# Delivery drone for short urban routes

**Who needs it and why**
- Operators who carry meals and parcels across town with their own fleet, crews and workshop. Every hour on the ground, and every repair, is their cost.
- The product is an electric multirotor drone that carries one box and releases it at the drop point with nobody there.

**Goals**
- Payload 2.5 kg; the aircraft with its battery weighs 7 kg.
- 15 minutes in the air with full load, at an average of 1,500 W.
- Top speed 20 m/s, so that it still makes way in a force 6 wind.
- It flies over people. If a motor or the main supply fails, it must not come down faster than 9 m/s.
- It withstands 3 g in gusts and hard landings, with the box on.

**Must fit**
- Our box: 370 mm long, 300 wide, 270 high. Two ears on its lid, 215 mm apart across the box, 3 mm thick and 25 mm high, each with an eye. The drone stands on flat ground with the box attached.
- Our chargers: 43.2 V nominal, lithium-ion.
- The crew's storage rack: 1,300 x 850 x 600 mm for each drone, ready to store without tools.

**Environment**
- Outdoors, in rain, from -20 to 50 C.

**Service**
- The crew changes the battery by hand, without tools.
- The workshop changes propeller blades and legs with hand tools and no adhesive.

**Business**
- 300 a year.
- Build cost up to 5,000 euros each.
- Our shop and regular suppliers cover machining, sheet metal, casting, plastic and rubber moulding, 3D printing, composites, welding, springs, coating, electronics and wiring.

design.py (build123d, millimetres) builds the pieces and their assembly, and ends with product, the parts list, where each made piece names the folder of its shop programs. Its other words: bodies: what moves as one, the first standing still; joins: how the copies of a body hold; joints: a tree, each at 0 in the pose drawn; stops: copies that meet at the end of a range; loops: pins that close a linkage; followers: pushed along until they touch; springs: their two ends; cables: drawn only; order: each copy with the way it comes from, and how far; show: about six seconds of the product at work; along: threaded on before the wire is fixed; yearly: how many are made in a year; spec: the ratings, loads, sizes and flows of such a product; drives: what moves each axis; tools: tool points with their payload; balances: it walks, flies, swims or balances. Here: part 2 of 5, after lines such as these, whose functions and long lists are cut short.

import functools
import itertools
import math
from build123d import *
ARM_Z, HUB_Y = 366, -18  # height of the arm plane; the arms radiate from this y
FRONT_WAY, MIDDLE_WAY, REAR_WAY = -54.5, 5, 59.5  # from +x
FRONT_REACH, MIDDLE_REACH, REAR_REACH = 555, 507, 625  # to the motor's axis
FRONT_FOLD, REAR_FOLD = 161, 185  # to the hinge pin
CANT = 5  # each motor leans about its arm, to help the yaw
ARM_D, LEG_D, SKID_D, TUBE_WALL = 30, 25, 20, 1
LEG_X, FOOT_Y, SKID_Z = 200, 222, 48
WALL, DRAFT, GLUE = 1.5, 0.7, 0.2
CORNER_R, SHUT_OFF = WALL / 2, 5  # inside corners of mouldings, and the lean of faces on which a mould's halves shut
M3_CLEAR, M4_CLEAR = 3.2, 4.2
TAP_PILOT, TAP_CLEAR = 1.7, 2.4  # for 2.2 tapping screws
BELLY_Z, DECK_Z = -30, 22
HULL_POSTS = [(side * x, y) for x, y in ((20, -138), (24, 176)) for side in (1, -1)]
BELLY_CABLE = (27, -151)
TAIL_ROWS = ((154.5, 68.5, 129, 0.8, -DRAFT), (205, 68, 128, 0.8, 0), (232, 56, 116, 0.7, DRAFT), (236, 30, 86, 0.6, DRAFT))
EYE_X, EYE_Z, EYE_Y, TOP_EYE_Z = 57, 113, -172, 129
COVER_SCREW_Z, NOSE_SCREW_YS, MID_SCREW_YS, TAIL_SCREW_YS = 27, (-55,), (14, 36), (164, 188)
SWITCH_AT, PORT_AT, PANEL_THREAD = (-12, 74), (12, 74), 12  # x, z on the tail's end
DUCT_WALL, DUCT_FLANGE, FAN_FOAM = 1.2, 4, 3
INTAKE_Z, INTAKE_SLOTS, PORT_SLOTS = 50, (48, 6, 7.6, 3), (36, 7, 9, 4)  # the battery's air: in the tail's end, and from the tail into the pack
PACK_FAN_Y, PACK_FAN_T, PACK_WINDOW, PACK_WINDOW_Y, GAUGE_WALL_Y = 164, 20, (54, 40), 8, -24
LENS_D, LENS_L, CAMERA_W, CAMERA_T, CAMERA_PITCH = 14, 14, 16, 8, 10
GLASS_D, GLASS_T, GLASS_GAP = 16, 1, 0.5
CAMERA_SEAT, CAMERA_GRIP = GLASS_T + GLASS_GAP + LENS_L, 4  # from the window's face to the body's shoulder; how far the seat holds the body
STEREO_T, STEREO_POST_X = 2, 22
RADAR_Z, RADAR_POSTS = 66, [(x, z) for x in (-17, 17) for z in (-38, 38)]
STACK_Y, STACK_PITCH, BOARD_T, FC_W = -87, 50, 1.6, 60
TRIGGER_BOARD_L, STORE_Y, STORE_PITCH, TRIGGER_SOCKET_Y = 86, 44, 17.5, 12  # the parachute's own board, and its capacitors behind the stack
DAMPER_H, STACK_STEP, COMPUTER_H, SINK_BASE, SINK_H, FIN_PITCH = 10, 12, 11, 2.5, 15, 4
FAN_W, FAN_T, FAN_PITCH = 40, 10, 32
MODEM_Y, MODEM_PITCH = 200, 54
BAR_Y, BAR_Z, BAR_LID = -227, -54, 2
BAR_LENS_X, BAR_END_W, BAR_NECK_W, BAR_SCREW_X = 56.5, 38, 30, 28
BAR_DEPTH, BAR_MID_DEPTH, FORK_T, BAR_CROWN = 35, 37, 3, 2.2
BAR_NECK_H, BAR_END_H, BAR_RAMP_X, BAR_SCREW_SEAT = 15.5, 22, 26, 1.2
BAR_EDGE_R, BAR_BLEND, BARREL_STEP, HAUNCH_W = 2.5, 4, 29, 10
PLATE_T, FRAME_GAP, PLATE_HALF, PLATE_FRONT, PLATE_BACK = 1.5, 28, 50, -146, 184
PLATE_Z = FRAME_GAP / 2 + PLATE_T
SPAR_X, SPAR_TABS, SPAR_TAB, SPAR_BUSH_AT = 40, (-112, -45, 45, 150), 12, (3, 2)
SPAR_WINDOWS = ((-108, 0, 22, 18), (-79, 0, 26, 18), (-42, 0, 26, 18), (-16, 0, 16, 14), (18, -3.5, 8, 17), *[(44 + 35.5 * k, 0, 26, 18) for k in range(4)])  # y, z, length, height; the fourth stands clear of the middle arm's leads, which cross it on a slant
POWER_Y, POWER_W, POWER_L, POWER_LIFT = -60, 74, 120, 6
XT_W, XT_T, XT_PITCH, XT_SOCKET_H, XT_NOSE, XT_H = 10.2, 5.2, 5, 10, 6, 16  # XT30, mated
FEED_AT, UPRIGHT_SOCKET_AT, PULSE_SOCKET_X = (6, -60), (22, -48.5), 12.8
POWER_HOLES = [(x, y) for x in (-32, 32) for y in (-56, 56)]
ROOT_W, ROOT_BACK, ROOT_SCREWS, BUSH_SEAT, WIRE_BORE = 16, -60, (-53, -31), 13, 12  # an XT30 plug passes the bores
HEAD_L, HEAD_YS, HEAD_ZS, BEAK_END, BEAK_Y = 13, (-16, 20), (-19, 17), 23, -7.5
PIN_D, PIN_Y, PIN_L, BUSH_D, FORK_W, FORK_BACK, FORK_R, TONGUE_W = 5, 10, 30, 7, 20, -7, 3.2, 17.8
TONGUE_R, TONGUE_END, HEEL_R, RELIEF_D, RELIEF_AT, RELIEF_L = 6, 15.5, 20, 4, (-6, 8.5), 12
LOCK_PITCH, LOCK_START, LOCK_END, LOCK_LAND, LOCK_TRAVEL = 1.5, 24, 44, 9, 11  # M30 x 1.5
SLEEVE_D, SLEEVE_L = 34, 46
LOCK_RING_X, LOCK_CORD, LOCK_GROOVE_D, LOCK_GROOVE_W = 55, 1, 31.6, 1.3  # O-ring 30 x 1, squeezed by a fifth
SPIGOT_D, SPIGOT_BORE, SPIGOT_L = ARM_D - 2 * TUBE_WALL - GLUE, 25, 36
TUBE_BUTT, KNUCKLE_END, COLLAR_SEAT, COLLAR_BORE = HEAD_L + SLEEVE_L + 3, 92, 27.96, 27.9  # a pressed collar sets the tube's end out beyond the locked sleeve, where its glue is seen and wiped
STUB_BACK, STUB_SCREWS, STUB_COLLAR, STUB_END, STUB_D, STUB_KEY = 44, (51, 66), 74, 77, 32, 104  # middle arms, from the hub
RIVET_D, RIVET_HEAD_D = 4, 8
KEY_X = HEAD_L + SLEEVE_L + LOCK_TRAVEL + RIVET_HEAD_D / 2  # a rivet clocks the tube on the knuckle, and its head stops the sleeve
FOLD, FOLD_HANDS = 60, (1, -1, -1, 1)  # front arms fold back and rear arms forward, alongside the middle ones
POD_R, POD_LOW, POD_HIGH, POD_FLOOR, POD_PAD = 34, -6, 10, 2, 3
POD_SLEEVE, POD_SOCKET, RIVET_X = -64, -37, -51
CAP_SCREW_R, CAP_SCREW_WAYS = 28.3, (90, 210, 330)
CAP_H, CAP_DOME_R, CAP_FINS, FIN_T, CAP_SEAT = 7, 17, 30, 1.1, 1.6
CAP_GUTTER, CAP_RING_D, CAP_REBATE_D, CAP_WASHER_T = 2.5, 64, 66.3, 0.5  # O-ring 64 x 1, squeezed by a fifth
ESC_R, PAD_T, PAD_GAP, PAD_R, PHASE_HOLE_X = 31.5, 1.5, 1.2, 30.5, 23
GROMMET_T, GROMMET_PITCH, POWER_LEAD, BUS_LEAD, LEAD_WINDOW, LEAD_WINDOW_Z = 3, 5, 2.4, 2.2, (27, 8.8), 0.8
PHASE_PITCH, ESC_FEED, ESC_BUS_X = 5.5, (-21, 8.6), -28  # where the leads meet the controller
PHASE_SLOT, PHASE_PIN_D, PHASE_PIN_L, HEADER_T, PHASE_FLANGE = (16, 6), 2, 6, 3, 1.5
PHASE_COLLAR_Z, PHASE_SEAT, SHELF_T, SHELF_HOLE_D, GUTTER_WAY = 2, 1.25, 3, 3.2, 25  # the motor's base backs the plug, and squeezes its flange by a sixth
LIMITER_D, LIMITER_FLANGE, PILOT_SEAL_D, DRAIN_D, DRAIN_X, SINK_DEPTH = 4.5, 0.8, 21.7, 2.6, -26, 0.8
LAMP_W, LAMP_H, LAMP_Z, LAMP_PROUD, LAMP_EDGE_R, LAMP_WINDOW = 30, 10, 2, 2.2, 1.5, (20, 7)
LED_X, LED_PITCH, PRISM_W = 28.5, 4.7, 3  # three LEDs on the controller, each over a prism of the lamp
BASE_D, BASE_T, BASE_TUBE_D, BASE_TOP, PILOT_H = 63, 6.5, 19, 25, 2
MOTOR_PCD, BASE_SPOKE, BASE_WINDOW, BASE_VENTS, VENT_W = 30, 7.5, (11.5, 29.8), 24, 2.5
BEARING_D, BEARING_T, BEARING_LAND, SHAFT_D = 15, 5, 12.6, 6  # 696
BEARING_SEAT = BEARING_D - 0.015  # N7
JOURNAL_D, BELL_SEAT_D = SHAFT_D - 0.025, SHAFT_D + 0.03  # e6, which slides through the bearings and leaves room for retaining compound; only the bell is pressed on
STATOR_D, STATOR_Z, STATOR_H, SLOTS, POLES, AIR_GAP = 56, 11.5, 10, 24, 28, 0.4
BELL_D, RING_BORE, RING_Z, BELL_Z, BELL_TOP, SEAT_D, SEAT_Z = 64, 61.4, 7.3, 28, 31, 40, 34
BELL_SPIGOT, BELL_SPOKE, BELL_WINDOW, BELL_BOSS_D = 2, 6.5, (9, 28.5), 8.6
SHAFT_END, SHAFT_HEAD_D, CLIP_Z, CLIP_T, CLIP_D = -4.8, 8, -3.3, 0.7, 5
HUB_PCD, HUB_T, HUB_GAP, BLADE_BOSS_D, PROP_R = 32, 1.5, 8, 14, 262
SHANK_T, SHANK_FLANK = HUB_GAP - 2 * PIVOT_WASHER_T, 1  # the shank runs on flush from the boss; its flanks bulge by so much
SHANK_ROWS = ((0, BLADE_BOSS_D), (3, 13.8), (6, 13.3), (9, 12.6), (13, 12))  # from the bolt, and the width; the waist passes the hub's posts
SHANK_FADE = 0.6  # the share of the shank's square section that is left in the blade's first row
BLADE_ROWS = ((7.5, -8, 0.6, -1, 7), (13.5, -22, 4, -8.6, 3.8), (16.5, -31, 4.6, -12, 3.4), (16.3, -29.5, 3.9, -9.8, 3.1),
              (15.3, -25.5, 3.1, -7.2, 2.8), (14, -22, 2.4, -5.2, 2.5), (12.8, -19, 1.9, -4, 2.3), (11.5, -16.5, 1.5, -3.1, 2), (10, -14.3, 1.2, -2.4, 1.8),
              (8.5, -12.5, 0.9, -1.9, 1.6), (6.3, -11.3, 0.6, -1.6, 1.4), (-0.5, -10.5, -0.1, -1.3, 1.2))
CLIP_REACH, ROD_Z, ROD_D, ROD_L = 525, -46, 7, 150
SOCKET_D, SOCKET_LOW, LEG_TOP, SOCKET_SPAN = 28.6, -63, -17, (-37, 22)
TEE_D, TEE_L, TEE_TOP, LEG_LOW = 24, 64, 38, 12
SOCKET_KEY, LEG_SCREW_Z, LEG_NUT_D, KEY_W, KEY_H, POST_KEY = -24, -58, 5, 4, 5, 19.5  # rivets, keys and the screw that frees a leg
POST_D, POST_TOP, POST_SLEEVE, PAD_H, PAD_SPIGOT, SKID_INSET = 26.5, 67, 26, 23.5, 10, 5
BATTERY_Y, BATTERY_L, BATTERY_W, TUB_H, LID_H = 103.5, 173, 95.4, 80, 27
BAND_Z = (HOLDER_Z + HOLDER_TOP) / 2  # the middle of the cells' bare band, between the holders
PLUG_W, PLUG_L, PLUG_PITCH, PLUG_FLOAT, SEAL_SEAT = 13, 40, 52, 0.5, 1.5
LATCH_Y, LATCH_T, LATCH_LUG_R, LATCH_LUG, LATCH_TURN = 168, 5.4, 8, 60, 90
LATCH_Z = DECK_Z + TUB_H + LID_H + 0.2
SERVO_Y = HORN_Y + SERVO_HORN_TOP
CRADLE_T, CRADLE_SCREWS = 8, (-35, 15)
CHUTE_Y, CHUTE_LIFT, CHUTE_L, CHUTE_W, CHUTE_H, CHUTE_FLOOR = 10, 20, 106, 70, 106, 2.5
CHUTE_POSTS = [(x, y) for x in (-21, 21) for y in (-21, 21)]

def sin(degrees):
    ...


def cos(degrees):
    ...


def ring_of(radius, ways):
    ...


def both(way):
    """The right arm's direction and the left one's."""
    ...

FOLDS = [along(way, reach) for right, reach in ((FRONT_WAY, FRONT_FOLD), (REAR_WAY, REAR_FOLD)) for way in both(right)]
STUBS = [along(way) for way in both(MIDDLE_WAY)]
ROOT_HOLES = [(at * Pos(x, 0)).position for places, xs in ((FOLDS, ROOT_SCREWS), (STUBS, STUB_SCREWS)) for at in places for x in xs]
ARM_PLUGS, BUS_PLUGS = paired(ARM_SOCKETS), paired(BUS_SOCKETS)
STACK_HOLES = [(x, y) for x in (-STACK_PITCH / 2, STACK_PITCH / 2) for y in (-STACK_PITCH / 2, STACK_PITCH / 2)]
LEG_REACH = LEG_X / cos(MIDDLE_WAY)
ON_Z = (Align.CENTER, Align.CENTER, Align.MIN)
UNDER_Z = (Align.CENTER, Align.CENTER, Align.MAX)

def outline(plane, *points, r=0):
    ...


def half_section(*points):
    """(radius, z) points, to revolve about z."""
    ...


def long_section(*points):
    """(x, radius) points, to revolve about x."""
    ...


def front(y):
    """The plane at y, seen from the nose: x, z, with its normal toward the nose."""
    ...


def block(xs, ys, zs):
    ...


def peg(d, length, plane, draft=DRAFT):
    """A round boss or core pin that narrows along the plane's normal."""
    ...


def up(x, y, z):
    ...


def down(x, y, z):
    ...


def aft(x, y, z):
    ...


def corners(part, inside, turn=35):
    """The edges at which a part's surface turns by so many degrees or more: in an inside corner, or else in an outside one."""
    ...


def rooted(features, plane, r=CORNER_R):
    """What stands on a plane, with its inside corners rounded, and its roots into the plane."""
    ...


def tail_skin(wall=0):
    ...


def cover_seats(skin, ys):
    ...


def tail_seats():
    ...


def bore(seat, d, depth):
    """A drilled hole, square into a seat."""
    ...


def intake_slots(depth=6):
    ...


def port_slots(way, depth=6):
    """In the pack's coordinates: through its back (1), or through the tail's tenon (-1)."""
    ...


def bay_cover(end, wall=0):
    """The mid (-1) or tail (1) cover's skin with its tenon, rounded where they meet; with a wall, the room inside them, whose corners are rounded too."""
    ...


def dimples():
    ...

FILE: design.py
def make_tail_cover(drilled=True):
    with BuildPart() as cover:
        add(bay_cover(1))
        add(peg(24, 3, up(0, LATCH_Y, LATCH_Z - 3), 3))  # the pad under the battery latch
        add([bay_cover(1, WALL), *dimples()], mode=Mode.SUBTRACT)
        add(peg(8, 8, down(0, LATCH_Y, LATCH_Z - 1)))
        with BuildPart():  # a rib ties the latch's boss to the front wall
            with BuildSketch(Plane.XY.offset(LATCH_Z - 1)):
                with Locations((0, LATCH_Y - 4)):
                    Rectangle(1.4, 30)
            extrude(amount=-14, taper=DRAFT)
            add(tail_skin(WALL / 2), mode=Mode.INTERSECT)
        with BuildSketch(up(0, LATCH_Y, LATCH_Z)):  # the latch's stop
            SlotArc(Edge.make_circle(LATCH_LUG_R, start_angle=90, end_angle=90 + LATCH_LUG), 3)
        extrude(amount=2)
        add([peg(4, 10, down(0, LATCH_Y, LATCH_Z), 0), intake_slots(), Pos(0, BATTERY_Y, DECK_Z) * port_slots(-1)], mode=Mode.SUBTRACT)
        if drilled:
            add([bore(seat, TAP_CLEAR, 3) for seat in cover_seats(tail_skin(), TAIL_SCREW_YS)], mode=Mode.SUBTRACT)
            add([bore(seat, PANEL_THREAD + 0.2, 3) for seat in tail_seats()], mode=Mode.SUBTRACT)
    return cover.part


def make_battery_duct():
    """From the tail's intake to the pack's port; its floor falls toward the intake. The fan slides in from the right, behind a snap tongue."""
    z, fan_back, tenon, end, half = DECK_Z + BAND_Z, PACK_FAN_Y + PACK_FAN_T, BATTERY_Y + BATTERY_W / 2, TAIL_ROWS[-1][0], FAN_W / 2 + 0.2
    throat, mouth = (z, FAN_W - 2, FAN_W - 2), (INTAKE_Z, INTAKE_SLOTS[0] + 1, INTAKE_SLOTS[1] + (INTAKE_SLOTS[3] - 1) * INTAKE_SLOTS[2])  # z, width, height
    with BuildPart() as duct:
        for y, (level, width, height) in ((tenon + 2, throat), (end - 2.2, mouth)):  # flanges, bonded to the cover
            with BuildSketch(front(y)):
                with Locations((0, level)):
                    RectangleRounded(width + 2 * DUCT_FLANGE + 2, height + 2 * DUCT_FLANGE, 3)
            extrude(amount=1.7, both=True)
        with Locations((1, PACK_FAN_Y + PACK_FAN_T / 2, z)):
            Box(2 * (half + DUCT_WALL) + 2, PACK_FAN_T + 0.3 + 2 * DUCT_WALL, 2 * (half + DUCT_WALL))
        for wall, mode in ((DUCT_WALL, Mode.ADD), (0, Mode.SUBTRACT)):
            for y, (level, width, height) in ((tenon, throat), (fan_back + 2, throat), (fan_back + 23, mouth), (end, mouth)):
                with BuildSketch(front(y)):
                    with Locations((0, level)):
                        RectangleRounded(width + 2 * wall, height + 2 * wall, 3 + wall)
            loft(ruled=True, mode=mode)
        add(block((-half, FAN_W), (PACK_FAN_Y - 0.15, fan_back + 0.15), (z - half, z + half)), mode=Mode.SUBTRACT)  # the fan's pocket
        extrude(outline(front(PACK_FAN_Y + PACK_FAN_T / 2), (half, z + half), (half, z + half - 0.8), (half + 0.6, z + half - 0.8), (half + DUCT_WALL + 2, z + half)), amount=4, both=True)  # the tongue's barb
        add([block((4, FAN_W), (y - 0.4, y + 0.4), (z, z + FAN_W)) for y in (PACK_FAN_Y + PACK_FAN_T / 2 + side * 4.4 for side in (1, -1))], mode=Mode.SUBTRACT)
        add(bay_cover(1, WALL), mode=Mode.INTERSECT)
    return duct.part


def bar_plan(z, inset=0.0):
    with BuildSketch(Plane.XY.offset(z)) as plan:
        Rectangle(2 * BAR_LENS_X, BAR_NECK_W - 2 * inset)
        Circle(BAR_END_W / 2 - 1.5 - inset)
        with GridLocations(2 * BAR_LENS_X, 1, 2, 1):
            RectangleRounded(BAR_END_W - 2 * inset, BAR_END_W - 2 * inset, 9 - inset)
    return plan.sketch


@functools.cache
def bar_skin(wall=0):
    """The camera bar, from its rim down; with a wall, the room inside it."""
    middle, neck = BAR_END_W / 2 - 1.5, wall - BAR_NECK_H
    with BuildPart() as skin:
        with BuildSketch():
            Rectangle(2 * BAR_LENS_X, BAR_NECK_W - 2 * wall)
        extrude(amount=wall - BAR_END_H + BAR_EDGE_R, taper=DRAFT)
        with BuildPart(mode=Mode.SUBTRACT):  # the neck's underside arches from the middle barrel down into the ends
            with BuildSketch(Plane.XZ) as span:
                ramp = ((BAR_RAMP_X + wall / 4, neck), (BAR_LENS_X - BAR_END_W / 2 + wall / 4, wall - BAR_END_H + BAR_EDGE_R))
                Polygon(*ramp, (0, -2 * BAR_END_H), *[(-x, z) for x, z in ramp[::-1]], align=None)
                fillet(span.vertices().group_by(Axis.Y)[-1], 2 * BAR_BLEND + wall)
            extrude(amount=BAR_END_W, both=True)
            with BuildSketch(Plane.XZ) as flare:
                Polygon((0, neck + 1), (middle + BAR_BLEND + 1, neck + 1), (middle + BAR_BLEND + 1, neck), (middle - 1.2 - wall, neck), (middle - 1.8 - wall, -BAR_END_H - 1), (0, -BAR_END_H - 1), align=None)
                fillet(flare.vertices().sort_by_distance((middle - wall, neck))[0], BAR_BLEND + wall)
            revolve(axis=Axis.Z, mode=Mode.SUBTRACT)
        if wall:
            fillet([edge for edge in corners(skin.part, inside=False) if abs(edge.center().Y) > BAR_NECK_W / 2 - wall - 1 and edge.bounding_box().max.Z < -1], CORNER_R)
        with BuildPart() as ends:
            with BuildSketch():
                with GridLocations(2 * BAR_LENS_X, 1, 2, 1):
                    RectangleRounded(BAR_END_W - 2 * wall, BAR_END_W - 2 * wall, 9 - wall)
            extrude(amount=wall - BAR_END_H, taper=DRAFT)
            fillet(ends.edges().group_by(Axis.Z)[0], BAR_EDGE_R - 0.3 - wall)
        for x, depth, top in ((-BAR_LENS_X, BAR_DEPTH, 16.2), (0, BAR_MID_DEPTH, middle), (BAR_LENS_X, BAR_DEPTH, 16.2)):
            step, shoulder, lip = (15.7 - wall, wall - BARREL_STEP), (14.1 - wall, wall - BARREL_STEP), (13.9 - wall, wall + bool(wall) - depth)
            with BuildSketch(Plane.XZ.shift_origin((x, 0, 0))) as barrel:
                Polygon((0, 0), (top - wall, 0), step, shoulder, lip, (0, lip[1]), align=None)
                fillet([barrel.vertices().sort_by_distance(corner)[0] for corner in (step, shoulder)], CORNER_R)  # no notch behind the step
                fillet(barrel.vertices().sort_by_distance(lip)[0], CORNER_R if wall else 1.2)
            revolve(axis=Axis((x, 0, 0), (0, 0, 1)))
        if not wall:
            fillet(corners(skin.part, inside=True).filter_by_position(Axis.Z, -BAR_END_H - 0.1, -BAR_END_H + 0.1), 0.6)  # the outer barrels' roots
    return skin.part


BAR_LENSES = ((-BAR_LENS_X, BAR_DEPTH), (0, BAR_MID_DEPTH), (BAR_LENS_X, BAR_DEPTH))


@functools.cache
def camera_sleeve():
    """From the window's face. The camera's body sits on its rim, and two cheeks clock it."""
    floor, grip = up(0, 0, WALL + GLASS_T), CAMERA_W / 2 + 0.02
    with BuildPart() as sleeve:
        with BuildSketch(floor):
            Rectangle(CAMERA_W + 3.4, CAMERA_W / 2)
        extrude(amount=CAMERA_SEAT + CAMERA_GRIP - floor.origin.Z, taper=DRAFT)
        add(peg(LENS_D + 3.2, CAMERA_SEAT - floor.origin.Z, floor))
        add(rooted(sleeve.part, floor), mode=Mode.REPLACE)
        seat = ((grip, 0), (grip, CAMERA_GRIP - 1), (grip + 0.6, CAMERA_GRIP))
        extrude(outline(Plane.XZ, *[(side * x, CAMERA_SEAT + z) for side in (1, -1) for x, z in seat[::side]]), amount=CAMERA_W, both=True, mode=Mode.SUBTRACT)
    return sleeve.part


def make_camera_bar():
    with BuildPart() as bar:
        add(bar_skin())
        add(bar_skin(WALL), mode=Mode.SUBTRACT)
        add([Pos(x, 0, -depth) * camera_sleeve() for x, depth in BAR_LENSES])
        with BuildPart():
            add([peg(5.3, BAR_END_H, up(side * BAR_SCREW_X, 0, -BAR_END_H)) for side in (1, -1)])
            add(bar_skin(WALL / 2), mode=Mode.INTERSECT)
        add([peg(LENS_D + 0.5, CAMERA_SEAT, down(x, 0, CAMERA_SEAT - depth)) for x, depth in BAR_LENSES], mode=Mode.SUBTRACT)
        add([peg(GLASS_D + 0.2, GLASS_T, up(x, 0, -depth), 0) for x, depth in BAR_LENSES], mode=Mode.SUBTRACT)
        add([peg(TAP_PILOT + 0.1, 7, down(side * BAR_SCREW_X, 0, 0)) for side in (1, -1)], mode=Mode.SUBTRACT)
    return bar.part


STRUT_H, STRUT_BORE = 8, 6
STRUT_TOP, STRUT_FOOT = (26, -162, BELLY_Z - STRUT_H / 2 - 0.1), (49, BAR_Y + 7, BAR_Z + STRUT_H / 2 + 0.1)
STRUT_WAY = [(STRUT_FOOT[0] + 3, STRUT_FOOT[1] - 7, BAR_Z - 2), STRUT_FOOT, STRUT_TOP, (BELLY_CABLE[0], BELLY_CABLE[1] - 1, STRUT_TOP[2]), (BELLY_CABLE[0], BELLY_CABLE[1] + 0.5, BELLY_Z + 3)]


def make_camera_fork():
    top, span = BAR_Z + BAR_LID, BAR_LENS_X - BAR_END_W / 2
    with BuildPart() as fork:
        extrude(Pos(0, BAR_Y) * bar_plan(BAR_Z), amount=BAR_LID)  # the bar's lid
        chamfer(fork.faces().sort_by(Axis.Z)[-1].edges(), 0.8)
        with BuildPart():  # its crown
            with BuildSketch(front(BAR_Y)):
                with BuildLine():
                    bow = ThreePointArc((-span, top), (0, top + BAR_CROWN), (span, top))
                    Line(bow @ 1, bow @ 0)
                make_face()
            extrude(amount=BAR_NECK_W / 2 - 1, both=True)
        with BuildSketch(Plane.XY.offset(BELLY_Z)):
            with Locations((0, -149)):
                RectangleRounded(66, 34, 4)
        extrude(amount=-FORK_T)
        for side in (1, -1):
            for (x, y, z), width, height in (((STRUT_TOP[0], BELLY_CABLE[1] + 6, STRUT_TOP[2]), 13, STRUT_H), (STRUT_TOP, 13, STRUT_H), (STRUT_FOOT, 18, STRUT_H),
                                             ((STRUT_FOOT[0] + 4, STRUT_FOOT[1] - 18, top - 0.8), 18, 2)):
                with BuildSketch(front(y)):
                    with Locations((side * x, z)):
                        RectangleRounded(width, height, height / 4)
            loft(ruled=True)
            x, z = STRUT_TOP[0] - 6, BELLY_Z - FORK_T
            with BuildSketch(front(STRUT_TOP[1])):  # a haunch blends the strut into the plate
                with BuildLine():
                    sweep_in = RadiusArc((side * (x - HAUNCH_W), z), (side * x, BELLY_Z - STRUT_H + 0.6), side * 1.4 * HAUNCH_W)
                    Polyline(sweep_in @ 1, (side * (x + 2), z + 1), (side * (x - HAUNCH_W), z + 1), sweep_in @ 0)
                make_face()
            extrude(amount=STRUT_TOP[1] - BELLY_CABLE[1] - 6)
        add([peg(M3_CLEAR + 0.2, FORK_T, down(x, y, BELLY_Z), 0) for x, y in HULL_POSTS[:2]], mode=Mode.SUBTRACT)
        add([peg(d, 5, up(side * BAR_SCREW_X, BAR_Y, BAR_Z + z), 0) for side in (1, -1) for d, z in ((TAP_CLEAR, 0), (4.8, BAR_SCREW_SEAT))], mode=Mode.SUBTRACT)
        for a, b in zip(STRUT_WAY, STRUT_WAY[1:]):  # the way up one strut, which the micro-coaxial leads pass with their plugs
            way = Vector(b) - Vector(a)
            add(peg(STRUT_BORE, way.length + 1.6, Plane(a, z_dir=way).offset(-0.8), 0), mode=Mode.SUBTRACT)
    return fork.part


# Frame

def plate_sketch(holes, windows):
    """holes: (x, y, diameter); windows: (x, y, width, length)."""
    with BuildSketch() as plate:
        Polygon(*[(side * x, y) for side in (1, -1) for x, y in ((28, PLATE_FRONT), (PLATE_HALF, -118), (PLATE_HALF, 160), (32, PLATE_BACK))[::side]], align=None)
        for at, start, end in [(at, -110, ROOT_SCREWS[1] + 7) for at in FOLDS] + [(at, STUB_BACK, STUB_SCREWS[1] + 7) for at in STUBS]:
            with Locations(at * Pos((start + end) / 2, 0)):
                Rectangle(end - start, ROOT_W)
        fillet(plate.vertices(), 4)
        for x, y, width, length in windows:
            with Locations((x, y)):
                RectangleRounded(width, length, 5, mode=Mode.SUBTRACT)
        for x, y, d in [(p.X, p.Y, M4_CLEAR) for p in ROOT_HOLES] + [(x, y, M3_CLEAR) for x, y in HULL_POSTS] + holes:
            with Locations((x, y)):
                Circle(d / 2, mode=Mode.SUBTRACT)
        with Locations(*[(side * SPAR_X, y) for side in (1, -1) for y in SPAR_TABS]):
            Rectangle(PLATE_T + 0.2, SPAR_TAB + 0.2, mode=Mode.SUBTRACT)
    return plate.sketch


def make_upper_plate():
    holes = [(x, STACK_Y + y, M3_CLEAR) for x, y in STACK_HOLES] + [(x, CHUTE_Y + y, M3_CLEAR) for x, y in CHUTE_POSTS] + [(0, BATTERY_Y + side * PLUG_PITCH / 2, 4 + 2 * PLUG_FLOAT) for side in (1, -1)]
    windows = [(0, STACK_Y, 62, 36), (0, -124, 40, 16), (0, -37, 62, 34), (0, CHUTE_Y, 62, 28), (0, 55, 62, 32), (0, BATTERY_Y, 62, 38), (0, 153, 56, 32)]
    with BuildPart() as plate:
        extrude(plate_sketch(holes, windows), amount=PLATE_T)
    return plate.part


def make_lower_plate():
    holes = [(x, POWER_Y + y, 4.2) for x, y in POWER_HOLES] + [(x, SERVO_Y + CRADLE_T / 2, TAP_CLEAR) for x in CRADLE_SCREWS]
    windows = [(0, -108, 48, 40), (0, -52, 62, 56), (0, 8, 48, 46), (0, 76, 62, 52), (0, 137, 62, 54)]
    with BuildPart() as plate:
        extrude(plate_sketch(holes, windows), amount=PLATE_T)
    return plate.part


def make_frame_spar():
    with BuildPart() as spar:
        with BuildSketch():
            with Locations((22, 0)):
                Rectangle(292, FRAME_GAP)
            with Locations(*[(y, 0) for y in SPAR_TABS]):
                Rectangle(SPAR_TAB, 2 * PLATE_Z - 0.2)
            for y, z, length, height in SPAR_WINDOWS:
                with Locations((y, z)):
                    RectangleRounded(length, height, min(length, height) / 3, mode=Mode.SUBTRACT)
            with Locations(SPAR_BUSH_AT):  # for the rear arm's leads
                Circle(BUSH_SEAT / 2, mode=Mode.SUBTRACT)
        extrude(amount=PLATE_T)
    return spar.part


# Avionics

def make_power_board():
    with BuildPart() as board:
        with BuildSketch():
            RectangleRounded(POWER_W, POWER_L, 3)
            with Locations(*POWER_HOLES):
                Circle(M3_CLEAR / 2, mode=Mode.SUBTRACT)
            with Locations(*[Pos(0, -POWER_Y) * plug * Pos(0, side * XT_PITCH / 2) for plug in ARM_PLUGS for side in (1, -1)]):  # the arm sockets' pins
                Circle(0.9, mode=Mode.SUBTRACT)
            with Locations(*[(side * FEED_AT[0], FEED_AT[1] - POWER_Y) for side in (1, -1)]):  # the battery's leads
                Circle(2.2, mode=Mode.SUBTRACT)
        extrude(amount=BOARD_T)
    return board.part


def make_flight_controller():
    with BuildPart() as board:
        with BuildSketch():
            RectangleRounded(FC_W, FC_W, 3)
            with Locations(*STACK_HOLES):
                Circle(M3_CLEAR / 2, mode=Mode.SUBTRACT)
        extrude(amount=BOARD_T)
    return board.part


def make_parachute_trigger():
    with BuildPart() as board:
        with BuildSketch():
            with Locations((0, (TRIGGER_BOARD_L - FC_W) / 2)):
                RectangleRounded(FC_W, TRIGGER_BOARD_L, 3)
            with Locations(*STACK_HOLES):
                Circle(M3_CLEAR / 2, mode=Mode.SUBTRACT)
        extrude(amount=BOARD_T)
    return board.part


def xt_outline(z, inset=0.0):
    """Its plus end is square and its minus end chamfered."""
    with BuildSketch(Plane.XY.offset(z)) as sketch:
        Rectangle(XT_T - 2 * inset, XT_W - 2 * inset)
        chamfer(sketch.vertices().group_by(Axis.Y)[0], 1.2 - inset / 2)
    return sketch.sketch


def xt_poles(d, z, length):
    return [peg(d, length, up(0, side * XT_PITCH / 2, z), 0) for side in (1, -1)]


def make_arm_socket():
    with BuildPart() as socket:
        extrude(xt_outline(0), amount=XT_SOCKET_H)
        extrude(xt_outline(XT_SOCKET_H, 0.7), amount=-XT_NOSE, mode=Mode.SUBTRACT)
        add(xt_poles(1.6, -2.6, XT_SOCKET_H + 1.6))
    return socket.part


def make_arm_plug():
    with BuildPart() as plug:
        extrude(xt_outline(XT_SOCKET_H, 0.7), amount=-XT_NOSE)
        extrude(xt_outline(XT_SOCKET_H), amount=XT_H - XT_SOCKET_H)
        add(xt_poles(1.6, XT_SOCKET_H - XT_NOSE, XT_NOSE), mode=Mode.SUBTRACT)
    return plug.part


def make_computer():
    with BuildPart() as computer:
        with BuildSketch():
            RectangleRounded(70, 64, 3)
        extrude(amount=BOARD_T)
        with Locations((0, 0, BOARD_T)):
            Box(FC_W, FC_W, COMPUTER_H - BOARD_T, align=ON_Z)  # heat spreader
            with GridLocations(65, 18, 2, 3):
                Box(4, 12, 4, align=ON_Z)  # sockets
        add([peg(M3_CLEAR, COMPUTER_H, up(x, y, 0), 0) for x, y in STACK_HOLES], mode=Mode.SUBTRACT)
    return computer.part


def sink_outline():
    """The extrusion's section: the fan's screws bite between the outer fins."""
    points, thick = [(FC_W / 2, SINK_BASE), (FC_W / 2, 0), (-FC_W / 2, 0), (-FC_W / 2, SINK_BASE)], 1.2
    for k in range(10):
        x = (k - 4.5) * FIN_PITCH
        left, right = x - thick / 2 - 0.35 * (k in (1, 9)), x + thick / 2 + 0.35 * (k in (0, 8))
        points += [(left, SINK_BASE), (left, SINK_H), (right, SINK_H), (right, SINK_BASE)]
    return points

def make_heat_sink():
    with BuildPart() as sink:
        extrude(outline(Plane.XZ, *sink_outline()), amount=FC_W / 2, both=True)
        add([peg(M3_CLEAR, SINK_BASE, up(x, y, 0), 0) for x, y in STACK_HOLES], mode=Mode.SUBTRACT)
    return sink.part


def make_fan(thickness=FAN_T):
    with BuildPart() as fan:
        with BuildSketch():
            RectangleRounded(FAN_W, FAN_W, 3)
            Circle(18.7, mode=Mode.SUBTRACT)
            with GridLocations(FAN_PITCH, FAN_PITCH, 2, 2):
                Circle(1.75, mode=Mode.SUBTRACT)
        extrude(amount=thickness)
        Cylinder(10.5, thickness - 0.5, align=ON_Z)
        with PolarLocations(14.5, 3):
            Box(10, 2, 2, align=ON_Z)
        with Locations((0, 0, 0.6 * thickness)):
            with PolarLocations(14, 7):
                Box(8, 8, 0.7, rotation=(35, 0, 0))
    return fan.part


def make_camera():
    """From the lens's front, at z = 0, down."""
    with BuildPart() as camera:
        Cylinder(LENS_D / 2, LENS_L, align=UNDER_Z)
        add(peg(10, 1.2, down(0, 0, 0), 55), mode=Mode.SUBTRACT)
        with Locations((0, 0, -LENS_L)):
            Box(CAMERA_W, CAMERA_W, CAMERA_T, align=UNDER_Z)
        add([peg(2, 5, up(side * CAMERA_PITCH / 2, 0, -LENS_L - CAMERA_T), 0) for side in (1, -1)], mode=Mode.SUBTRACT)
    return camera.part


def make_stereo_bar():
    with BuildPart() as bar:
        with BuildSketch():
            RectangleRounded(2 * EYE_X + CAMERA_W, 12, 3)
            with Locations(*[(side * EYE_X + k * CAMERA_PITCH / 2, 0) for side in (1, -1) for k in (1, -1)]):
                Circle(1.1, mode=Mode.SUBTRACT)
            with GridLocations(2 * STEREO_POST_X, 1, 2, 1):
                Circle(TAP_CLEAR / 2, mode=Mode.SUBTRACT)
        extrude(amount=STEREO_T)
    return bar.part


def make_radar():
    """Its antenna board lies on z = 0 and looks down."""
    with BuildPart() as radar:
        with BuildSketch():
            RectangleRounded(46, 84, 4)
            with Locations(*RADAR_POSTS):
                Circle(TAP_CLEAR / 2, mode=Mode.SUBTRACT)
        extrude(amount=BOARD_T)
        with Locations((0, 0, BOARD_T)):
            Box(42, 66, 11, align=ON_Z)
    return radar.part


def make_modem():
    with BuildPart() as modem:
        with BuildSketch():
            RectangleRounded(MODEM_PITCH + 7, 8, 2)
            with GridLocations(MODEM_PITCH, 1, 2, 1):
                Circle(TAP_CLEAR / 2, mode=Mode.SUBTRACT)
        extrude(amount=WALL)
        Box(46, 32, 14, align=ON_Z)
    return modem.part


def make_push_switch(poles):
    with BuildPart() as switch:
        revolve(half_section((0, -14), (5, -14), (5, -10), (PANEL_THREAD / 2, -10), (PANEL_THREAD / 2, 0), (7.5, 0), (7.5, 0.8), (6.8, 1.5), (4.5, 1.5), (4.3, 2.4), (0, 2.4)), Axis.Z)
        with Locations((0, 0, -14)):
            with GridLocations(4.5, 4, 2, poles):
                Box(0.6, 2.2, 5, align=UNDER_Z)
    return switch.part


def make_panel_nut():
    with BuildPart() as nut:
        with BuildSketch():
            RegularPolygon(7, 6, major_radius=False)
            Circle(PANEL_THREAD / 2, mode=Mode.SUBTRACT)
        extrude(amount=2)
    return nut.part


def make_service_port():
    with BuildPart() as port:
        revolve(half_section((0, -14), (PANEL_THREAD / 2, -14), (PANEL_THREAD / 2, 0), (8, 0), (8, 1.5), (7.3, 2.2), (0, 2.2)), Axis.Z)
        with BuildSketch(Plane.XY.offset(2.2)):
            SlotOverall(8.4, 2.6)  # USB-C
        extrude(amount=-6.5, mode=Mode.SUBTRACT)
    return port.part


# Arms: the front and rear ones fold sideways about an upright pin. A sleeve locks them: open, over the root's beak; folded, on a flat at the root's corner

def head_sketch(hand=1):
    """Square, but for the top corner away from the pin."""
    (near, far), (low, high) = HEAD_YS, HEAD_ZS
    with BuildSketch(Plane.YZ) as head:
        Polygon(*[(hand * y, z) for y, z in ((near, low), (far, low), (far, high), (near, high))[::hand]], align=None)
        fillet(head.vertices().sort_by_distance((hand * near, high))[1:], 2)
        fillet(head.vertices().sort_by_distance((hand * near, high))[0], -near)
    return head.sketch


FOLDED = Pos(0, PIN_Y) * Rot(0, 0, FOLD) * Pos(0, -PIN_Y)


@functools.cache
def make_arm_root():
    low, high = HEAD_ZS
    with BuildPart() as root:
        extrude(head_sketch(), amount=HEAD_L, both=True)
        add(block((ROOT_BACK, -HEAD_L), (-ROOT_W / 2, ROOT_W / 2), (-FRAME_GAP / 2, FRAME_GAP / 2)))
        with BuildSketch(Plane.YZ.offset(HEAD_L)):  # the beak, over which the lock sleeve slides
            Circle(ARM_D / 2 - 0.02)
        extrude(amount=BEAK_END - HEAD_L)
        with BuildSketch(front(BEAK_Y)):  # the fork
            with Locations((FORK_BACK, 0)):
                RectangleRounded(2 * BEAK_END, FORK_W, FORK_R, align=(Align.MIN, Align.CENTER))
            with Locations((HEAD_L, 0)):
                Rectangle(BEAK_END, ARM_D + 2, align=(Align.MIN, Align.CENTER))
        extrude(amount=BEAK_Y - HEAD_YS[1], mode=Mode.SUBTRACT)
        add([peg(RELIEF_D, RELIEF_L, aft(RELIEF_AT[0], HEAD_YS[1] - RELIEF_L, side * RELIEF_AT[1]), 0) for side in (1, -1)], mode=Mode.SUBTRACT)  # frees the fork's corners for the knuckle's heel
        add(FOLDED * block((HEAD_L, BEAK_END), (0, ARM_D / 2), (low, high)), mode=Mode.SUBTRACT)  # the flat on which the sleeve locks the folded arm
        add(peg(BUSH_SEAT, FORK_BACK - ROOT_BACK + 1, Plane.YZ.offset(ROOT_BACK), 0), mode=Mode.SUBTRACT)
        add(peg(BUSH_D, high - low, up(0, PIN_Y, low), 0), mode=Mode.SUBTRACT)
        add([peg(4, FRAME_GAP, up(x, 0, -FRAME_GAP / 2), 0) for x in ROOT_SCREWS], mode=Mode.SUBTRACT)  # M4
    return root.part


def make_mirrored_arm_root():
    with BuildPart() as root:
        add(mirror(make_arm_root(), Plane.XZ, mode=Mode.PRIVATE))
    return root.part


def knuckle_profile():
    """(x, radius) of the turned blank, from the tongue's end round to the bore."""
    end = KNUCKLE_END
    return [(-TONGUE_R, WIRE_BORE / 2), (-TONGUE_R, HEEL_R), (HEAD_L - 0.5, HEEL_R), (HEAD_L - 0.5, ARM_D / 2), (LOCK_END, ARM_D / 2), (LOCK_END, COLLAR_SEAT / 2), (TUBE_BUTT - 1, COLLAR_SEAT / 2), (TUBE_BUTT, SPIGOT_D / 2),
            (end - 0.5, SPIGOT_D / 2), (end, SPIGOT_D / 2 - 0.5), (end, SPIGOT_BORE / 2), (LOCK_START + 2, SPIGOT_BORE / 2), (LOCK_START + 2, WIRE_BORE / 2)]


def tongue_sketch():
    """What stays of the blank, seen along the pin. Folded, its heel lies on the back of the fork."""
    end, side = KNUCKLE_END, HEEL_R + 0.6
    heel = [(FOLDED.inverse() * Pos(FORK_BACK, PIN_Y + reach)).position for reach in (2, 10)]
    with BuildSketch() as tongue:
        with BuildLine():
            nose = CenterArc((0, PIN_Y), TONGUE_R, 150, 50)
            Polyline(nose @ 1, (0.5, BEAK_Y), (BEAK_END + 0.3, BEAK_Y), (BEAK_END + 0.3, -side), (end, -side), (end, heel[1].Y), *heel[::-1], nose @ 0)
        make_face()
    return tongue.sketch


def radial(x, turn):
    """The plane at x on an arm's axis whose normal is turned about it from straight up."""
    return Plane((x, 0, 0), x_dir=(1, 0, 0), z_dir=(0, -sin(turn), cos(turn)))


KNUCKLE_KEYS = (180 + CANT, -CANT)  # the rivet takes the lower hole, whichever way up the knuckle lies; that sets the motor's cant


def make_arm_knuckle():
    with BuildPart() as knuckle:
        revolve(long_section(*knuckle_profile()), Axis.X)
        extrude(tongue_sketch(), amount=ARM_D, both=True, mode=Mode.INTERSECT)
        add([block((-HEAD_L, TONGUE_END), (-ARM_D, ARM_D), zs) for zs in ((TONGUE_W / 2, ARM_D), (-ARM_D, -TONGUE_W / 2))], mode=Mode.SUBTRACT)
        add(peg(PIN_D - 0.02, PIN_L, up(0, PIN_Y, -PIN_L / 2), 0), mode=Mode.SUBTRACT)
        add([peg(RIVET_D + 0.1, ARM_D, radial(KEY_X, turn), 0) for turn in KNUCKLE_KEYS], mode=Mode.SUBTRACT)
    return knuckle.part


def make_lock_sleeve():
    start, end, r, loose = HEAD_L, HEAD_L + SLEEVE_L, SLEEVE_D / 2, ARM_D / 2 + 0.15
    with BuildPart() as sleeve:
        revolve(long_section((start, ARM_D / 2 + 0.45), (start, r - 0.5), (start + 0.5, r), (end - 0.8, r), (end, r - 0.8), (end, loose), (LOCK_START + LOCK_LAND, loose),
                             (LOCK_START + LOCK_LAND, ARM_D / 2), (LOCK_START, ARM_D / 2), (LOCK_START, ARM_D / 2 + 0.05), (start + 0.4, ARM_D / 2 + 0.05)), Axis.X)
        add(peg(LOCK_GROOVE_D, LOCK_GROOVE_W, Plane.YZ.offset(LOCK_RING_X - LOCK_GROOVE_W / 2), 0), mode=Mode.SUBTRACT)  # a ring drags on collar and tube, so that the sleeve can't shake loose
    return sleeve.part


def make_knuckle_collar():
    """Pressed on dry, behind the sleeve's thread, which can't pass it; its chamfer leads it under the sleeve's ring."""
    r, hole = ARM_D / 2, COLLAR_BORE / 2
    with BuildPart() as collar:
        revolve(long_section((LOCK_END, hole), (LOCK_END, r - 0.4), (LOCK_END + 1.5, r), (TUBE_BUTT, r), (TUBE_BUTT, hole)), Axis.X)
    return collar.part


def stub_profile():
    end = STUB_END + SPIGOT_L
    return [(STUB_BACK, BUSH_SEAT / 2), (STUB_BACK, STUB_D / 2), (STUB_END, STUB_D / 2), (STUB_END, SPIGOT_D / 2), (end - 0.5, SPIGOT_D / 2), (end, SPIGOT_D / 2 - 0.5),
            (end, SPIGOT_BORE / 2), (STUB_END + 1, SPIGOT_BORE / 2), (STUB_END + 1, BUSH_SEAT / 2)]


def make_middle_root():
    with BuildPart() as root:
        revolve(long_section(*stub_profile()), Axis.X)
        with BuildSketch(Plane.YZ.offset(STUB_BACK)):
            Rectangle(2 * STUB_D, 2 * STUB_D)
            Rectangle(ROOT_W, FRAME_GAP, mode=Mode.SUBTRACT)
        extrude(amount=STUB_COLLAR - STUB_BACK, mode=Mode.SUBTRACT)
        add([peg(4, FRAME_GAP, up(x, 0, -FRAME_GAP / 2), 0) for x in STUB_SCREWS], mode=Mode.SUBTRACT)  # M4
        add(peg(RIVET_D + 0.1, ARM_D, aft(STUB_KEY, -ARM_D / 2, 0), 0), mode=Mode.SUBTRACT)  # one rivet clocks root and tube
    return root.part


FRONT_TUBE, MIDDLE_TUBE, REAR_TUBE = FRONT_REACH + POD_SOCKET - FRONT_FOLD - TUBE_BUTT, MIDDLE_REACH + POD_SOCKET - STUB_END, REAR_REACH + POD_SOCKET - REAR_FOLD - TUBE_BUTT
LEG_L, SKID_L = ARM_Z + LEG_TOP - SKID_Z - LEG_LOW, 2 * (FOOT_Y + SKID_INSET)
RIVET_HOLE, AERIAL_HOLE, KEY_NOTCH = RIVET_D + 0.1, 5, (KEY_W + 0.1, KEY_H + 0.2)
SKID_HOLES = [k * (FOOT_Y - POST_KEY) for k in (-1, 0, 1)]
# The arm tubes' holes, in their pods' places: x, turn, diameter. Their turn sets the motor's cant
POD_HOLE = (RIVET_X, 0, RIVET_HOLE)
FRONT_HOLES = [POD_HOLE, (KEY_X + FRONT_FOLD - FRONT_REACH, 180, RIVET_HOLE)]
REAR_HOLES = [POD_HOLE, (CLIP_REACH - REAR_REACH, 0, AERIAL_HOLE), (KEY_X + REAR_FOLD - REAR_REACH, 0, RIVET_HOLE)]
MIDDLE_HOLES = {side: [POD_HOLE, *[(reach - MIDDLE_REACH, turn * 90 - side * CANT, RIVET_HOLE) for reach, turn in ((LEG_REACH + SOCKET_KEY, 1), (LEG_REACH + SOCKET_KEY, -1), (STUB_KEY, -side))]] for side in (1, -1)}


def make_leg_tube(side):
    """Notched for the keys of tee and socket, and drilled for the nut."""
    top = Pos(0, 0, LEG_L) * Rot(0, 0, both(MIDDLE_WAY)[side < 0])
    with BuildPart() as tube:
        add(make_ring(LEG_D - 2 * TUBE_WALL, LEG_D, LEG_L))
        with Locations(Pos(), top * Rot(0, 0, 90)):
            Box(2 * LEG_D, KEY_NOTCH[0], 2 * KEY_NOTCH[1], mode=Mode.SUBTRACT)
        seat = top * Pos(-LEG_D / 2, 0, LEG_SCREW_Z - LEG_TOP) * Rot(0, 90, 0)
        add([seat * Solid.make_cylinder(LEG_NUT_D / 2, 3), seat * Solid.make_cone(LEG_NUT_D / 2 + 0.5, LEG_NUT_D / 2, 0.5)], mode=Mode.SUBTRACT)
    return tube.part


def make_skid_tube():
    """Along x, drilled below for the rivets of tee and posts."""
    with BuildPart() as tube:
        revolve(long_section(*[(end * SKID_L / 2, SKID_D / 2 - wall) for end, wall in ((1, 0), (-1, 0), (-1, TUBE_WALL), (1, TUBE_WALL))]), Axis.X)
        add([peg(RIVET_HOLE, SKID_D, down(x, 0, 0), 0) for x in SKID_HOLES], mode=Mode.SUBTRACT)
    return tube.part


def make_arm_tube(length, holes):
    """Drawn in its pod's place."""
    with BuildPart() as tube:
        revolve(long_section((POD_SOCKET, ARM_D / 2), (POD_SOCKET - length, ARM_D / 2), (POD_SOCKET - length, ARM_D / 2 - TUBE_WALL), (POD_SOCKET, ARM_D / 2 - TUBE_WALL)), Axis.X)
        add([peg(d, ARM_D, radial(x, turn), 0) for x, turn, d in holes], mode=Mode.SUBTRACT)
    return tube.part


GROMMET_HOLES = [(k * GROMMET_PITCH, LAMP_Z, d - 0.2) for k, d in ((-1, POWER_LEAD), (0, BUS_LEAD), (1, POWER_LEAD))]


def make_lead_grommet():
    """Shuts the pod's window and grips the three leads. It is slit, so that controller and harness go in and come out as one."""
    with BuildPart() as grommet:
        with BuildSketch():
            with Locations((0, LEAD_WINDOW_Z)):
                RectangleRounded(LEAD_WINDOW[0] + 0.6, LEAD_WINDOW[1] + 0.6, 2.3)
            for x, y, d in GROMMET_HOLES:
                with Locations((x, y)):
                    Circle(d / 2, mode=Mode.SUBTRACT)
                    Rectangle(0.2, LEAD_WINDOW[1], align=(Align.CENTER, Align.MIN), mode=Mode.SUBTRACT)
        extrude(amount=GROMMET_T)
    return grommet.part


def pod_room():
    with BuildPart() as room:
        revolve(half_section((0, POD_LOW + POD_FLOOR), (POD_R - 2.2, POD_LOW + POD_FLOOR), (POD_R - 2, POD_HIGH + 1), (0, POD_HIGH + 1)), Axis.Z)
    return room.part


def pod_socket():
    """The tube's socket and the wires' way on into the pod."""
    with BuildPart() as socket:
        revolve(long_section((POD_SLEEVE, 0), (POD_SLEEVE, ARM_D / 2 + 0.7), (POD_SLEEVE + 0.5, ARM_D / 2 + 0.35), (POD_SOCKET, ARM_D / 2 + GLUE / 2), (POD_SOCKET, 0)), Axis.X)
        with BuildSketch(Plane.YZ.offset(POD_SOCKET)):
            with Locations((0, LEAD_WINDOW_Z)):
                RectangleRounded(*LEAD_WINDOW, 2)
        extrude(amount=9.3, taper=DRAFT)
    return socket.part


def lamp_slot(x, size, grow=0.0):
    with BuildSketch(Plane.YZ.offset(x)) as slot:
        with Locations((0, LAMP_Z)):
            SlotOverall(size[0] + 2 * grow, size[1] + 2 * grow)
    return slot.sketch


ESC_Z = POD_HIGH - PAD_GAP - BOARD_T
CAP_SCREWS = ring_of(CAP_SCREW_R, CAP_SCREW_WAYS)
MOTOR_SCREWS = ring_of(MOTOR_PCD / 2, range(45, 360, 90))


def make_motor_pod():
    floor, r = POD_LOW + POD_FLOOR, SLEEVE_D / 2
    with BuildPart() as pod:
        revolve(half_section((0, POD_LOW), (POD_R - 0.6, POD_LOW), (POD_R - 0.1, POD_LOW + 0.5), (POD_R, 0), (POD_R - 0.15, POD_HIGH), (0, POD_HIGH)), Axis.Z)
        revolve(long_section((POD_SLEEVE, 0), (POD_SLEEVE, r - 0.3), (POD_SLEEVE + 0.3, r), (POD_SOCKET + 1, r), (POD_SOCKET + 2.3, r - 3), (POD_SOCKET + 2.7, 0)), Axis.X)
        extrude(outline(Plane.YZ.offset(POD_SLEEVE), (-r - 0.3, POD_LOW), (-r - 0.4, 0), (-r - 0.3, 7), (r + 0.3, 7), (r + 0.4, 0), (r + 0.3, POD_LOW)), amount=-POD_SLEEVE - POD_R + 8, dir=(1, 0, 0))  # flat cheeks
        add([pod_room(), peg(CAP_REBATE_D, SINK_DEPTH, down(0, 0, POD_HIGH))], mode=Mode.SUBTRACT)  # and the rebate for the cap's O-ring
        with BuildSketch(Plane.XY.offset(floor)):  # a pad under the motor's screws, which leaves the controller's capacitors room between its lobes
            Circle(MOTOR_PCD / 2 + 1)
            with Locations(*MOTOR_SCREWS):
                Circle(4.2)
        extrude(amount=POD_PAD - POD_FLOOR, taper=10)
        extrude(phase_outline(floor, 1.4), amount=PHASE_COLLAR_Z - floor, taper=DRAFT)  # a collar keeps the phase plug upright
        extrude(phase_outline(floor, 0), amount=PHASE_COLLAR_Z - floor, taper=-DRAFT, mode=Mode.SUBTRACT)
        for way, (x, y) in zip(CAP_SCREW_WAYS, CAP_SCREWS):  # bosses under the controller
            add(peg(5.4, ESC_Z - floor, up(x, y, floor)))
            with BuildSketch(Plane.XY.offset(floor)):
                with Locations(Rot(0, 0, way) * Pos(CAP_SCREW_R + 3, 0)):
                    Rectangle(3.6, 1.5)
            extrude(amount=ESC_Z - floor - 1, taper=DRAFT)
        add([peg(TAP_PILOT, 7, down(x, y, ESC_Z), 0) for x, y in CAP_SCREWS], mode=Mode.SUBTRACT)
        with BuildSketch(Plane.XY.offset(POD_LOW)):  # the motor's pilot, screws and plug, and a drain
            Circle(BASE_TUBE_D / 2 + 0.1)
            with Locations(*MOTOR_SCREWS):
                Circle(LIMITER_D / 2)
            with Locations((PHASE_HOLE_X, 0)):
                SlotOverall(*PHASE_SLOT, rotation=90)
            with Locations((DRAIN_X, 0)):
                Circle(DRAIN_D / 2)
        extrude(amount=POD_PAD, mode=Mode.SUBTRACT)
        with BuildSketch(Plane.XY.offset(POD_LOW)):  # the seat of the pilot's O-ring, and gutters that empty the windows of an upright motor
            Circle(PILOT_SEAL_D / 2)
            with PolarLocations(BASE_D / 2 - 0.5, 4, start_angle=GUTTER_WAY):
                SlotOverall(9, 3)
        extrude(amount=SINK_DEPTH, mode=Mode.SUBTRACT)
        add(pod_socket(), mode=Mode.SUBTRACT)
        extrude(lamp_slot(POD_R + 1, LAMP_WINDOW, 0.2), amount=-6, taper=DRAFT, mode=Mode.SUBTRACT)
        add(peg(RIVET_D + 0.1, r, up(RIVET_X, 0, 1), 0), mode=Mode.SUBTRACT)
    return pod.part


def phase_outline(z, grow):
    with BuildSketch(Plane.XY.offset(z)) as sketch:
        with Locations((PHASE_HOLE_X, 0)):
            SlotOverall(PHASE_SLOT[0] + 2 * grow, PHASE_SLOT[1] + 2 * grow, rotation=90)
    return sketch.sketch


def phase_pins():
    return [peg(PHASE_PIN_D, PHASE_PIN_L, down(PHASE_HOLE_X, k * PHASE_PITCH, ESC_Z - HEADER_T), 0) for k in (-1, 0, 1)]


def make_phase_plug():
    """On the motor's leads. Its rubber flange is clamped between the motor's base and the pod's floor, which it seals; its sockets have bell mouths."""
    top = ESC_Z - HEADER_T - 0.5
    with BuildPart() as plug:
        extrude(phase_outline(POD_LOW - PHASE_SEAT, 1.2), amount=PHASE_FLANGE)
        extrude(phase_outline(POD_LOW, -0.05), amount=top - POD_LOW)
        chamfer(plug.faces().sort_by(Axis.Z)[-1].edges(), 0.8)
        add(phase_pins() + [peg(PHASE_PIN_D + 1.6, 1, down(PHASE_HOLE_X, k * PHASE_PITCH, top), 40) for k in (-1, 0, 1)], mode=Mode.SUBTRACT)
    return plug.part


def make_phase_header():
    """On the controller; its pins enter the plug as the board is set down."""
    with BuildPart() as header:
        extrude(phase_outline(ESC_Z, -0.5), amount=-HEADER_T)
        add(phase_pins())
        chamfer(header.edges().group_by(Axis.Z)[0], 0.5)
    return header.part


def make_pod_lamp():
    """Its prisms reach in under the LEDs, and turn their light outward."""
    top, tip = LAMP_Z + LAMP_WINDOW[1] / 2 - 0.2, LED_X - 1.6
    with BuildPart() as lamp:
        extrude(lamp_slot(POD_R - 6, (LAMP_W, LAMP_H), 0.6), amount=10, taper=6)
        Cylinder(POD_R + LAMP_PROUD, 2 * LAMP_W, rotation=(0, 0, 180), mode=Mode.INTERSECT)
        fillet(lamp.faces().sort_by(Axis.X)[-1].edges(), LAMP_EDGE_R)
        Cylinder(POD_R + 0.02, 2 * LAMP_W, mode=Mode.SUBTRACT)
        extrude(lamp_slot(POD_R + 0.4, LAMP_WINDOW), amount=-3.4, taper=DRAFT)  # its spigot
        Cylinder(POD_R - 1.5, 2 * LAMP_W, mode=Mode.SUBTRACT)
        with BuildPart():  # the prisms
            with BuildSketch(Plane.YZ.offset(POD_R - 1)):
                with Locations((0, LAMP_Z)):
                    with GridLocations(LED_PITCH, 1, 3, 1):
                        Rectangle(PRISM_W, 2 * (top - LAMP_Z))
            extrude(amount=tip + 1 - POD_R, taper=DRAFT)
            split(bisect_by=Plane((tip, 0, top - 0.7), z_dir=(1, 0, 1)))
    return lamp.part


def make_pod_cap():
    """The controller's heat sink, from the pod's rim up; a fin is left out at each screw. Rain runs round the dome and out between the fins."""
    r, dome = POD_R - 0.2, CAP_DOME_R
    fins = [way for way in range(6, 360, 360 // CAP_FINS) if way not in CAP_SCREW_WAYS]
    with BuildPart() as cap:
        revolve(half_section((0, CAP_H - 1.6), (dome - 3.2, CAP_H - 1.6), (dome - 2, 0), (PAD_R + 0.3, 0), (PAD_R + 0.4, -0.8), (CAP_RING_D / 2 - 0.15, -0.8), (CAP_RING_D / 2 - 0.05, 0), (r, 0),
                             (r - 0.06, 2.4), (r - 0.9, 3.2), (dome - 1, CAP_H - 0.2), (dome - 5, CAP_H), (0, CAP_H)), Axis.Z)
        with BuildSketch(Plane.XY.offset(CAP_H)):  # the gaps between the fins
            for a, b in zip(fins, fins[1:] + [fins[0] + 360]):
                Polygon(*[(Rot(0, 0, way) * Pos(x, side * FIN_T / 2)).position for way, side, x in ((a, 1, dome + 1), (a, 1, r + 3), (b, -1, r + 3), (b, -1, dome + 1))], align=None)
        extrude(amount=CAP_SEAT - CAP_H, taper=4.2, mode=Mode.SUBTRACT)
        revolve(half_section((dome - 0.2, CAP_H), (dome + 0.2, CAP_SEAT), (dome + CAP_GUTTER - 0.4, CAP_SEAT), (dome + CAP_GUTTER, CAP_H)), Axis.Z, mode=Mode.SUBTRACT)  # the gutter
        add([peg(2.8, CAP_SEAT, down(x, y, CAP_SEAT), 4) for x, y in [*CAP_SCREWS, (-CAP_SCREW_R, 0)]], mode=Mode.SUBTRACT)  # screws, and the drain of a pod that stands on its cap
    return cap.part


def make_motor_controller():
    with BuildPart() as board:
        with BuildSketch():
            Circle(ESC_R)
            with Locations(*[(x, -y) for x, y in CAP_SCREWS]):  # it hangs with its parts toward the motor
                Circle(TAP_CLEAR / 2, mode=Mode.SUBTRACT)
        extrude(amount=BOARD_T)
    return board.part


def make_thermal_pad():
    with BuildPart() as pad:
        with BuildSketch():
            Circle(PAD_R)
            Circle(CAP_DOME_R - 3, mode=Mode.SUBTRACT)
            with Locations(*[Rot(0, 0, way) * Pos(CAP_SCREW_R + 2, 0) for way in (*CAP_SCREW_WAYS, 180)]):
                SlotOverall(8, 4, mode=Mode.SUBTRACT)
        extrude(amount=PAD_T)
    return pad.part


# Motor and propeller, drawn from the motor's mounting face

def spoke_windows(radii, spoke, ways, r):
    with BuildSketch() as windows:
        Circle(radii[1])
        Circle(radii[0], mode=Mode.SUBTRACT)
        with Locations(*[Rot(0, 0, way) for way in ways]):
            Rectangle(2 * radii[1], spoke, align=(Align.MIN, Align.CENTER), mode=Mode.SUBTRACT)
        fillet(windows.vertices(), r)
    return windows.sketch


def base_windows(r=2.2):
    """From -x to +x; the last has a shelf under the phase plug."""
    return spoke_windows(BASE_WINDOW, BASE_SPOKE, range(45, 360, 90), r).faces().sort_by(Axis.X)


SHELF_R = 5.2
SHELF_HOLES = [(PHASE_HOLE_X, k * PHASE_PITCH) for k in (-1, 0, 1)] + ring_of(BASE_WINDOW[1] - 2, [-GUTTER_WAY])  # the leads, and a drain into the pod's gutter


def plug_seat():
    return phase_outline(0, 1.5)


def make_motor_base():
    r, tube, seat, land = BASE_D / 2, BASE_TUBE_D / 2, BEARING_SEAT / 2, BEARING_LAND / 2
    with BuildPart() as base:
        revolve(half_section((seat + 0.3, -PILOT_H), (tube - 0.3, -PILOT_H), (tube, 0.3 - PILOT_H), (tube, 0), (r, 0), (r, BASE_T), (tube + 1, BASE_T), (tube + 1, STATOR_Z), (tube, STATOR_Z),
                             (tube, BASE_TOP - 0.3), (tube - 0.3, BASE_TOP), (seat + 0.3, BASE_TOP), (seat, BASE_TOP - 0.3), (seat, BASE_TOP - BEARING_T), (land, BASE_TOP - BEARING_T),
                             (land, BEARING_T - PILOT_H), (seat, BEARING_T - PILOT_H), (seat, 0.3 - PILOT_H)), Axis.Z)
        extrude(base_windows()[:-1], amount=BASE_T, dir=(0, 0, 1), mode=Mode.SUBTRACT)
        extrude(Pos(0, 0, SHELF_T) * base_windows(SHELF_R)[-1], amount=BASE_T - SHELF_T, dir=(0, 0, 1), mode=Mode.SUBTRACT)
        extrude(plug_seat(), amount=PHASE_SEAT, mode=Mode.SUBTRACT)
        add([peg(SHELF_HOLE_D, SHELF_T, up(x, y, 0), 0) for x, y in SHELF_HOLES], mode=Mode.SUBTRACT)
        with Locations((0, 0, BASE_T)):  # vents in the rim
            with PolarLocations(r - 1, BASE_VENTS, start_angle=180 / BASE_VENTS):
                with BuildSketch(mode=Mode.PRIVATE) as vent:
                    SlotOverall(7.5, VENT_W)
                add(extrude(vent.sketch, amount=-VENT_W, mode=Mode.PRIVATE), mode=Mode.SUBTRACT)
        add([peg(3, BASE_T, up(x, y, 0), 0) for x, y in MOTOR_SCREWS], mode=Mode.SUBTRACT)  # M3
    return base.part


def make_stator():
    r = STATOR_D / 2
    with BuildPart() as stator:
        with BuildSketch(Plane.XY.offset(STATOR_Z)):
            Circle(r)
            with PolarLocations(r, SLOTS, start_angle=180 / SLOTS):
                Rectangle(2 * (r - 18), 1.2, mode=Mode.SUBTRACT)
            Circle(BASE_TUBE_D / 2 + 0.02, mode=Mode.SUBTRACT)
        extrude(amount=STATOR_H)
        with Locations((0, 0, STATOR_Z + STATOR_H / 2)):  # a coil on each tooth
            with PolarLocations(22.8, SLOTS):
                Box(7.4, 3.4, STATOR_H + 5)
    return stator.part


def make_magnet_ring():
    with BuildPart() as ring:
        with BuildSketch(Plane.XY.offset(RING_Z)):
            Circle(BELL_D / 2)
            Circle(RING_BORE / 2, mode=Mode.SUBTRACT)
        extrude(amount=BELL_Z - RING_Z)
        with Locations((0, 0, STATOR_Z + STATOR_H / 2)):  # magnets
            with PolarLocations(STATOR_D / 2 + AIR_GAP, POLES):
                Box(2.5, 5, STATOR_H + 1, align=(Align.MIN, Align.CENTER, Align.CENTER))
    return ring.part


def bell_windows():
    return spoke_windows(BELL_WINDOW, BELL_SPOKE, range(0, 360, 60), 1.6)


HUB_HOLES = ring_of(HUB_PCD / 2, range(0, 360, 60))


def make_motor_bell():
    r, low, hole = BELL_D / 2, BELL_Z - BELL_SPIGOT, SHAFT_D / 2
    with BuildPart() as bell:
        revolve(half_section((hole, BASE_TOP), (BELL_BOSS_D / 2, BASE_TOP), (BELL_BOSS_D / 2, low), (RING_BORE / 2 - 0.32, low), (RING_BORE / 2 - 0.02, low + 0.3), (RING_BORE / 2 - 0.02, BELL_Z),
                             (r, BELL_Z), (r, BELL_TOP - 1), (r - 1, BELL_TOP), (SEAT_D / 2, BELL_TOP), (SEAT_D / 2, SEAT_Z), (hole + 0.3, SEAT_Z), (hole, SEAT_Z - 0.3)), Axis.Z)
        extrude(Pos(0, 0, low) * bell_windows(), amount=SEAT_Z - low, mode=Mode.SUBTRACT)
        add([peg(3, SEAT_Z - low, up(x, y, low), 0) for x, y in HUB_HOLES], mode=Mode.SUBTRACT)  # M3
    return bell.part


def make_motor_shaft():
    r, seat, head, groove = JOURNAL_D / 2, BELL_SEAT_D / 2, SHAFT_HEAD_D / 2, CLIP_Z + CLIP_T + 0.05
    with BuildPart() as shaft:
        revolve(half_section((0, SHAFT_END), (r - 0.3, SHAFT_END), (r, SHAFT_END + 0.3), (r, CLIP_Z), (CLIP_D / 2, CLIP_Z), (CLIP_D / 2, groove), (r, groove), (r, BASE_TOP), (seat, BASE_TOP),
                             (seat, SEAT_Z), (head, SEAT_Z), (head, SEAT_Z + HUB_T - 0.3), (head - 0.3, SEAT_Z + HUB_T), (0, SEAT_Z + HUB_T)), Axis.Z)
    return shaft.part


def make_hub_plate():
    with BuildPart() as plate:
        with BuildSketch():
            Circle(HUB_PCD / 2 + 5.5)
            with PolarLocations(HUB_PCD / 2 + 9.5, 6, start_angle=30):
                Circle(7, mode=Mode.SUBTRACT)
            fillet(vertices().filter_by(lambda v: abs(v.Y) > 0.1), 1.5)
            Circle(SHAFT_HEAD_D / 2 + 0.1, mode=Mode.SUBTRACT)
            with Locations(*HUB_HOLES):
                Circle(M3_CLEAR / 2, mode=Mode.SUBTRACT)
        extrude(amount=HUB_T)
    return plate.part


BLADE_STEP = (PROP_R - HUB_PCD / 2) / len(BLADE_ROWS)
BLADE_SECTIONS = ([(x, width / 2, -width / 2, 0, 0, SHANK_T, 1) for x, width in SHANK_ROWS]
                  + [(k * BLADE_STEP, *row, SHANK_FADE if k == 1 else 0) for k, row in enumerate(BLADE_ROWS, 1)])
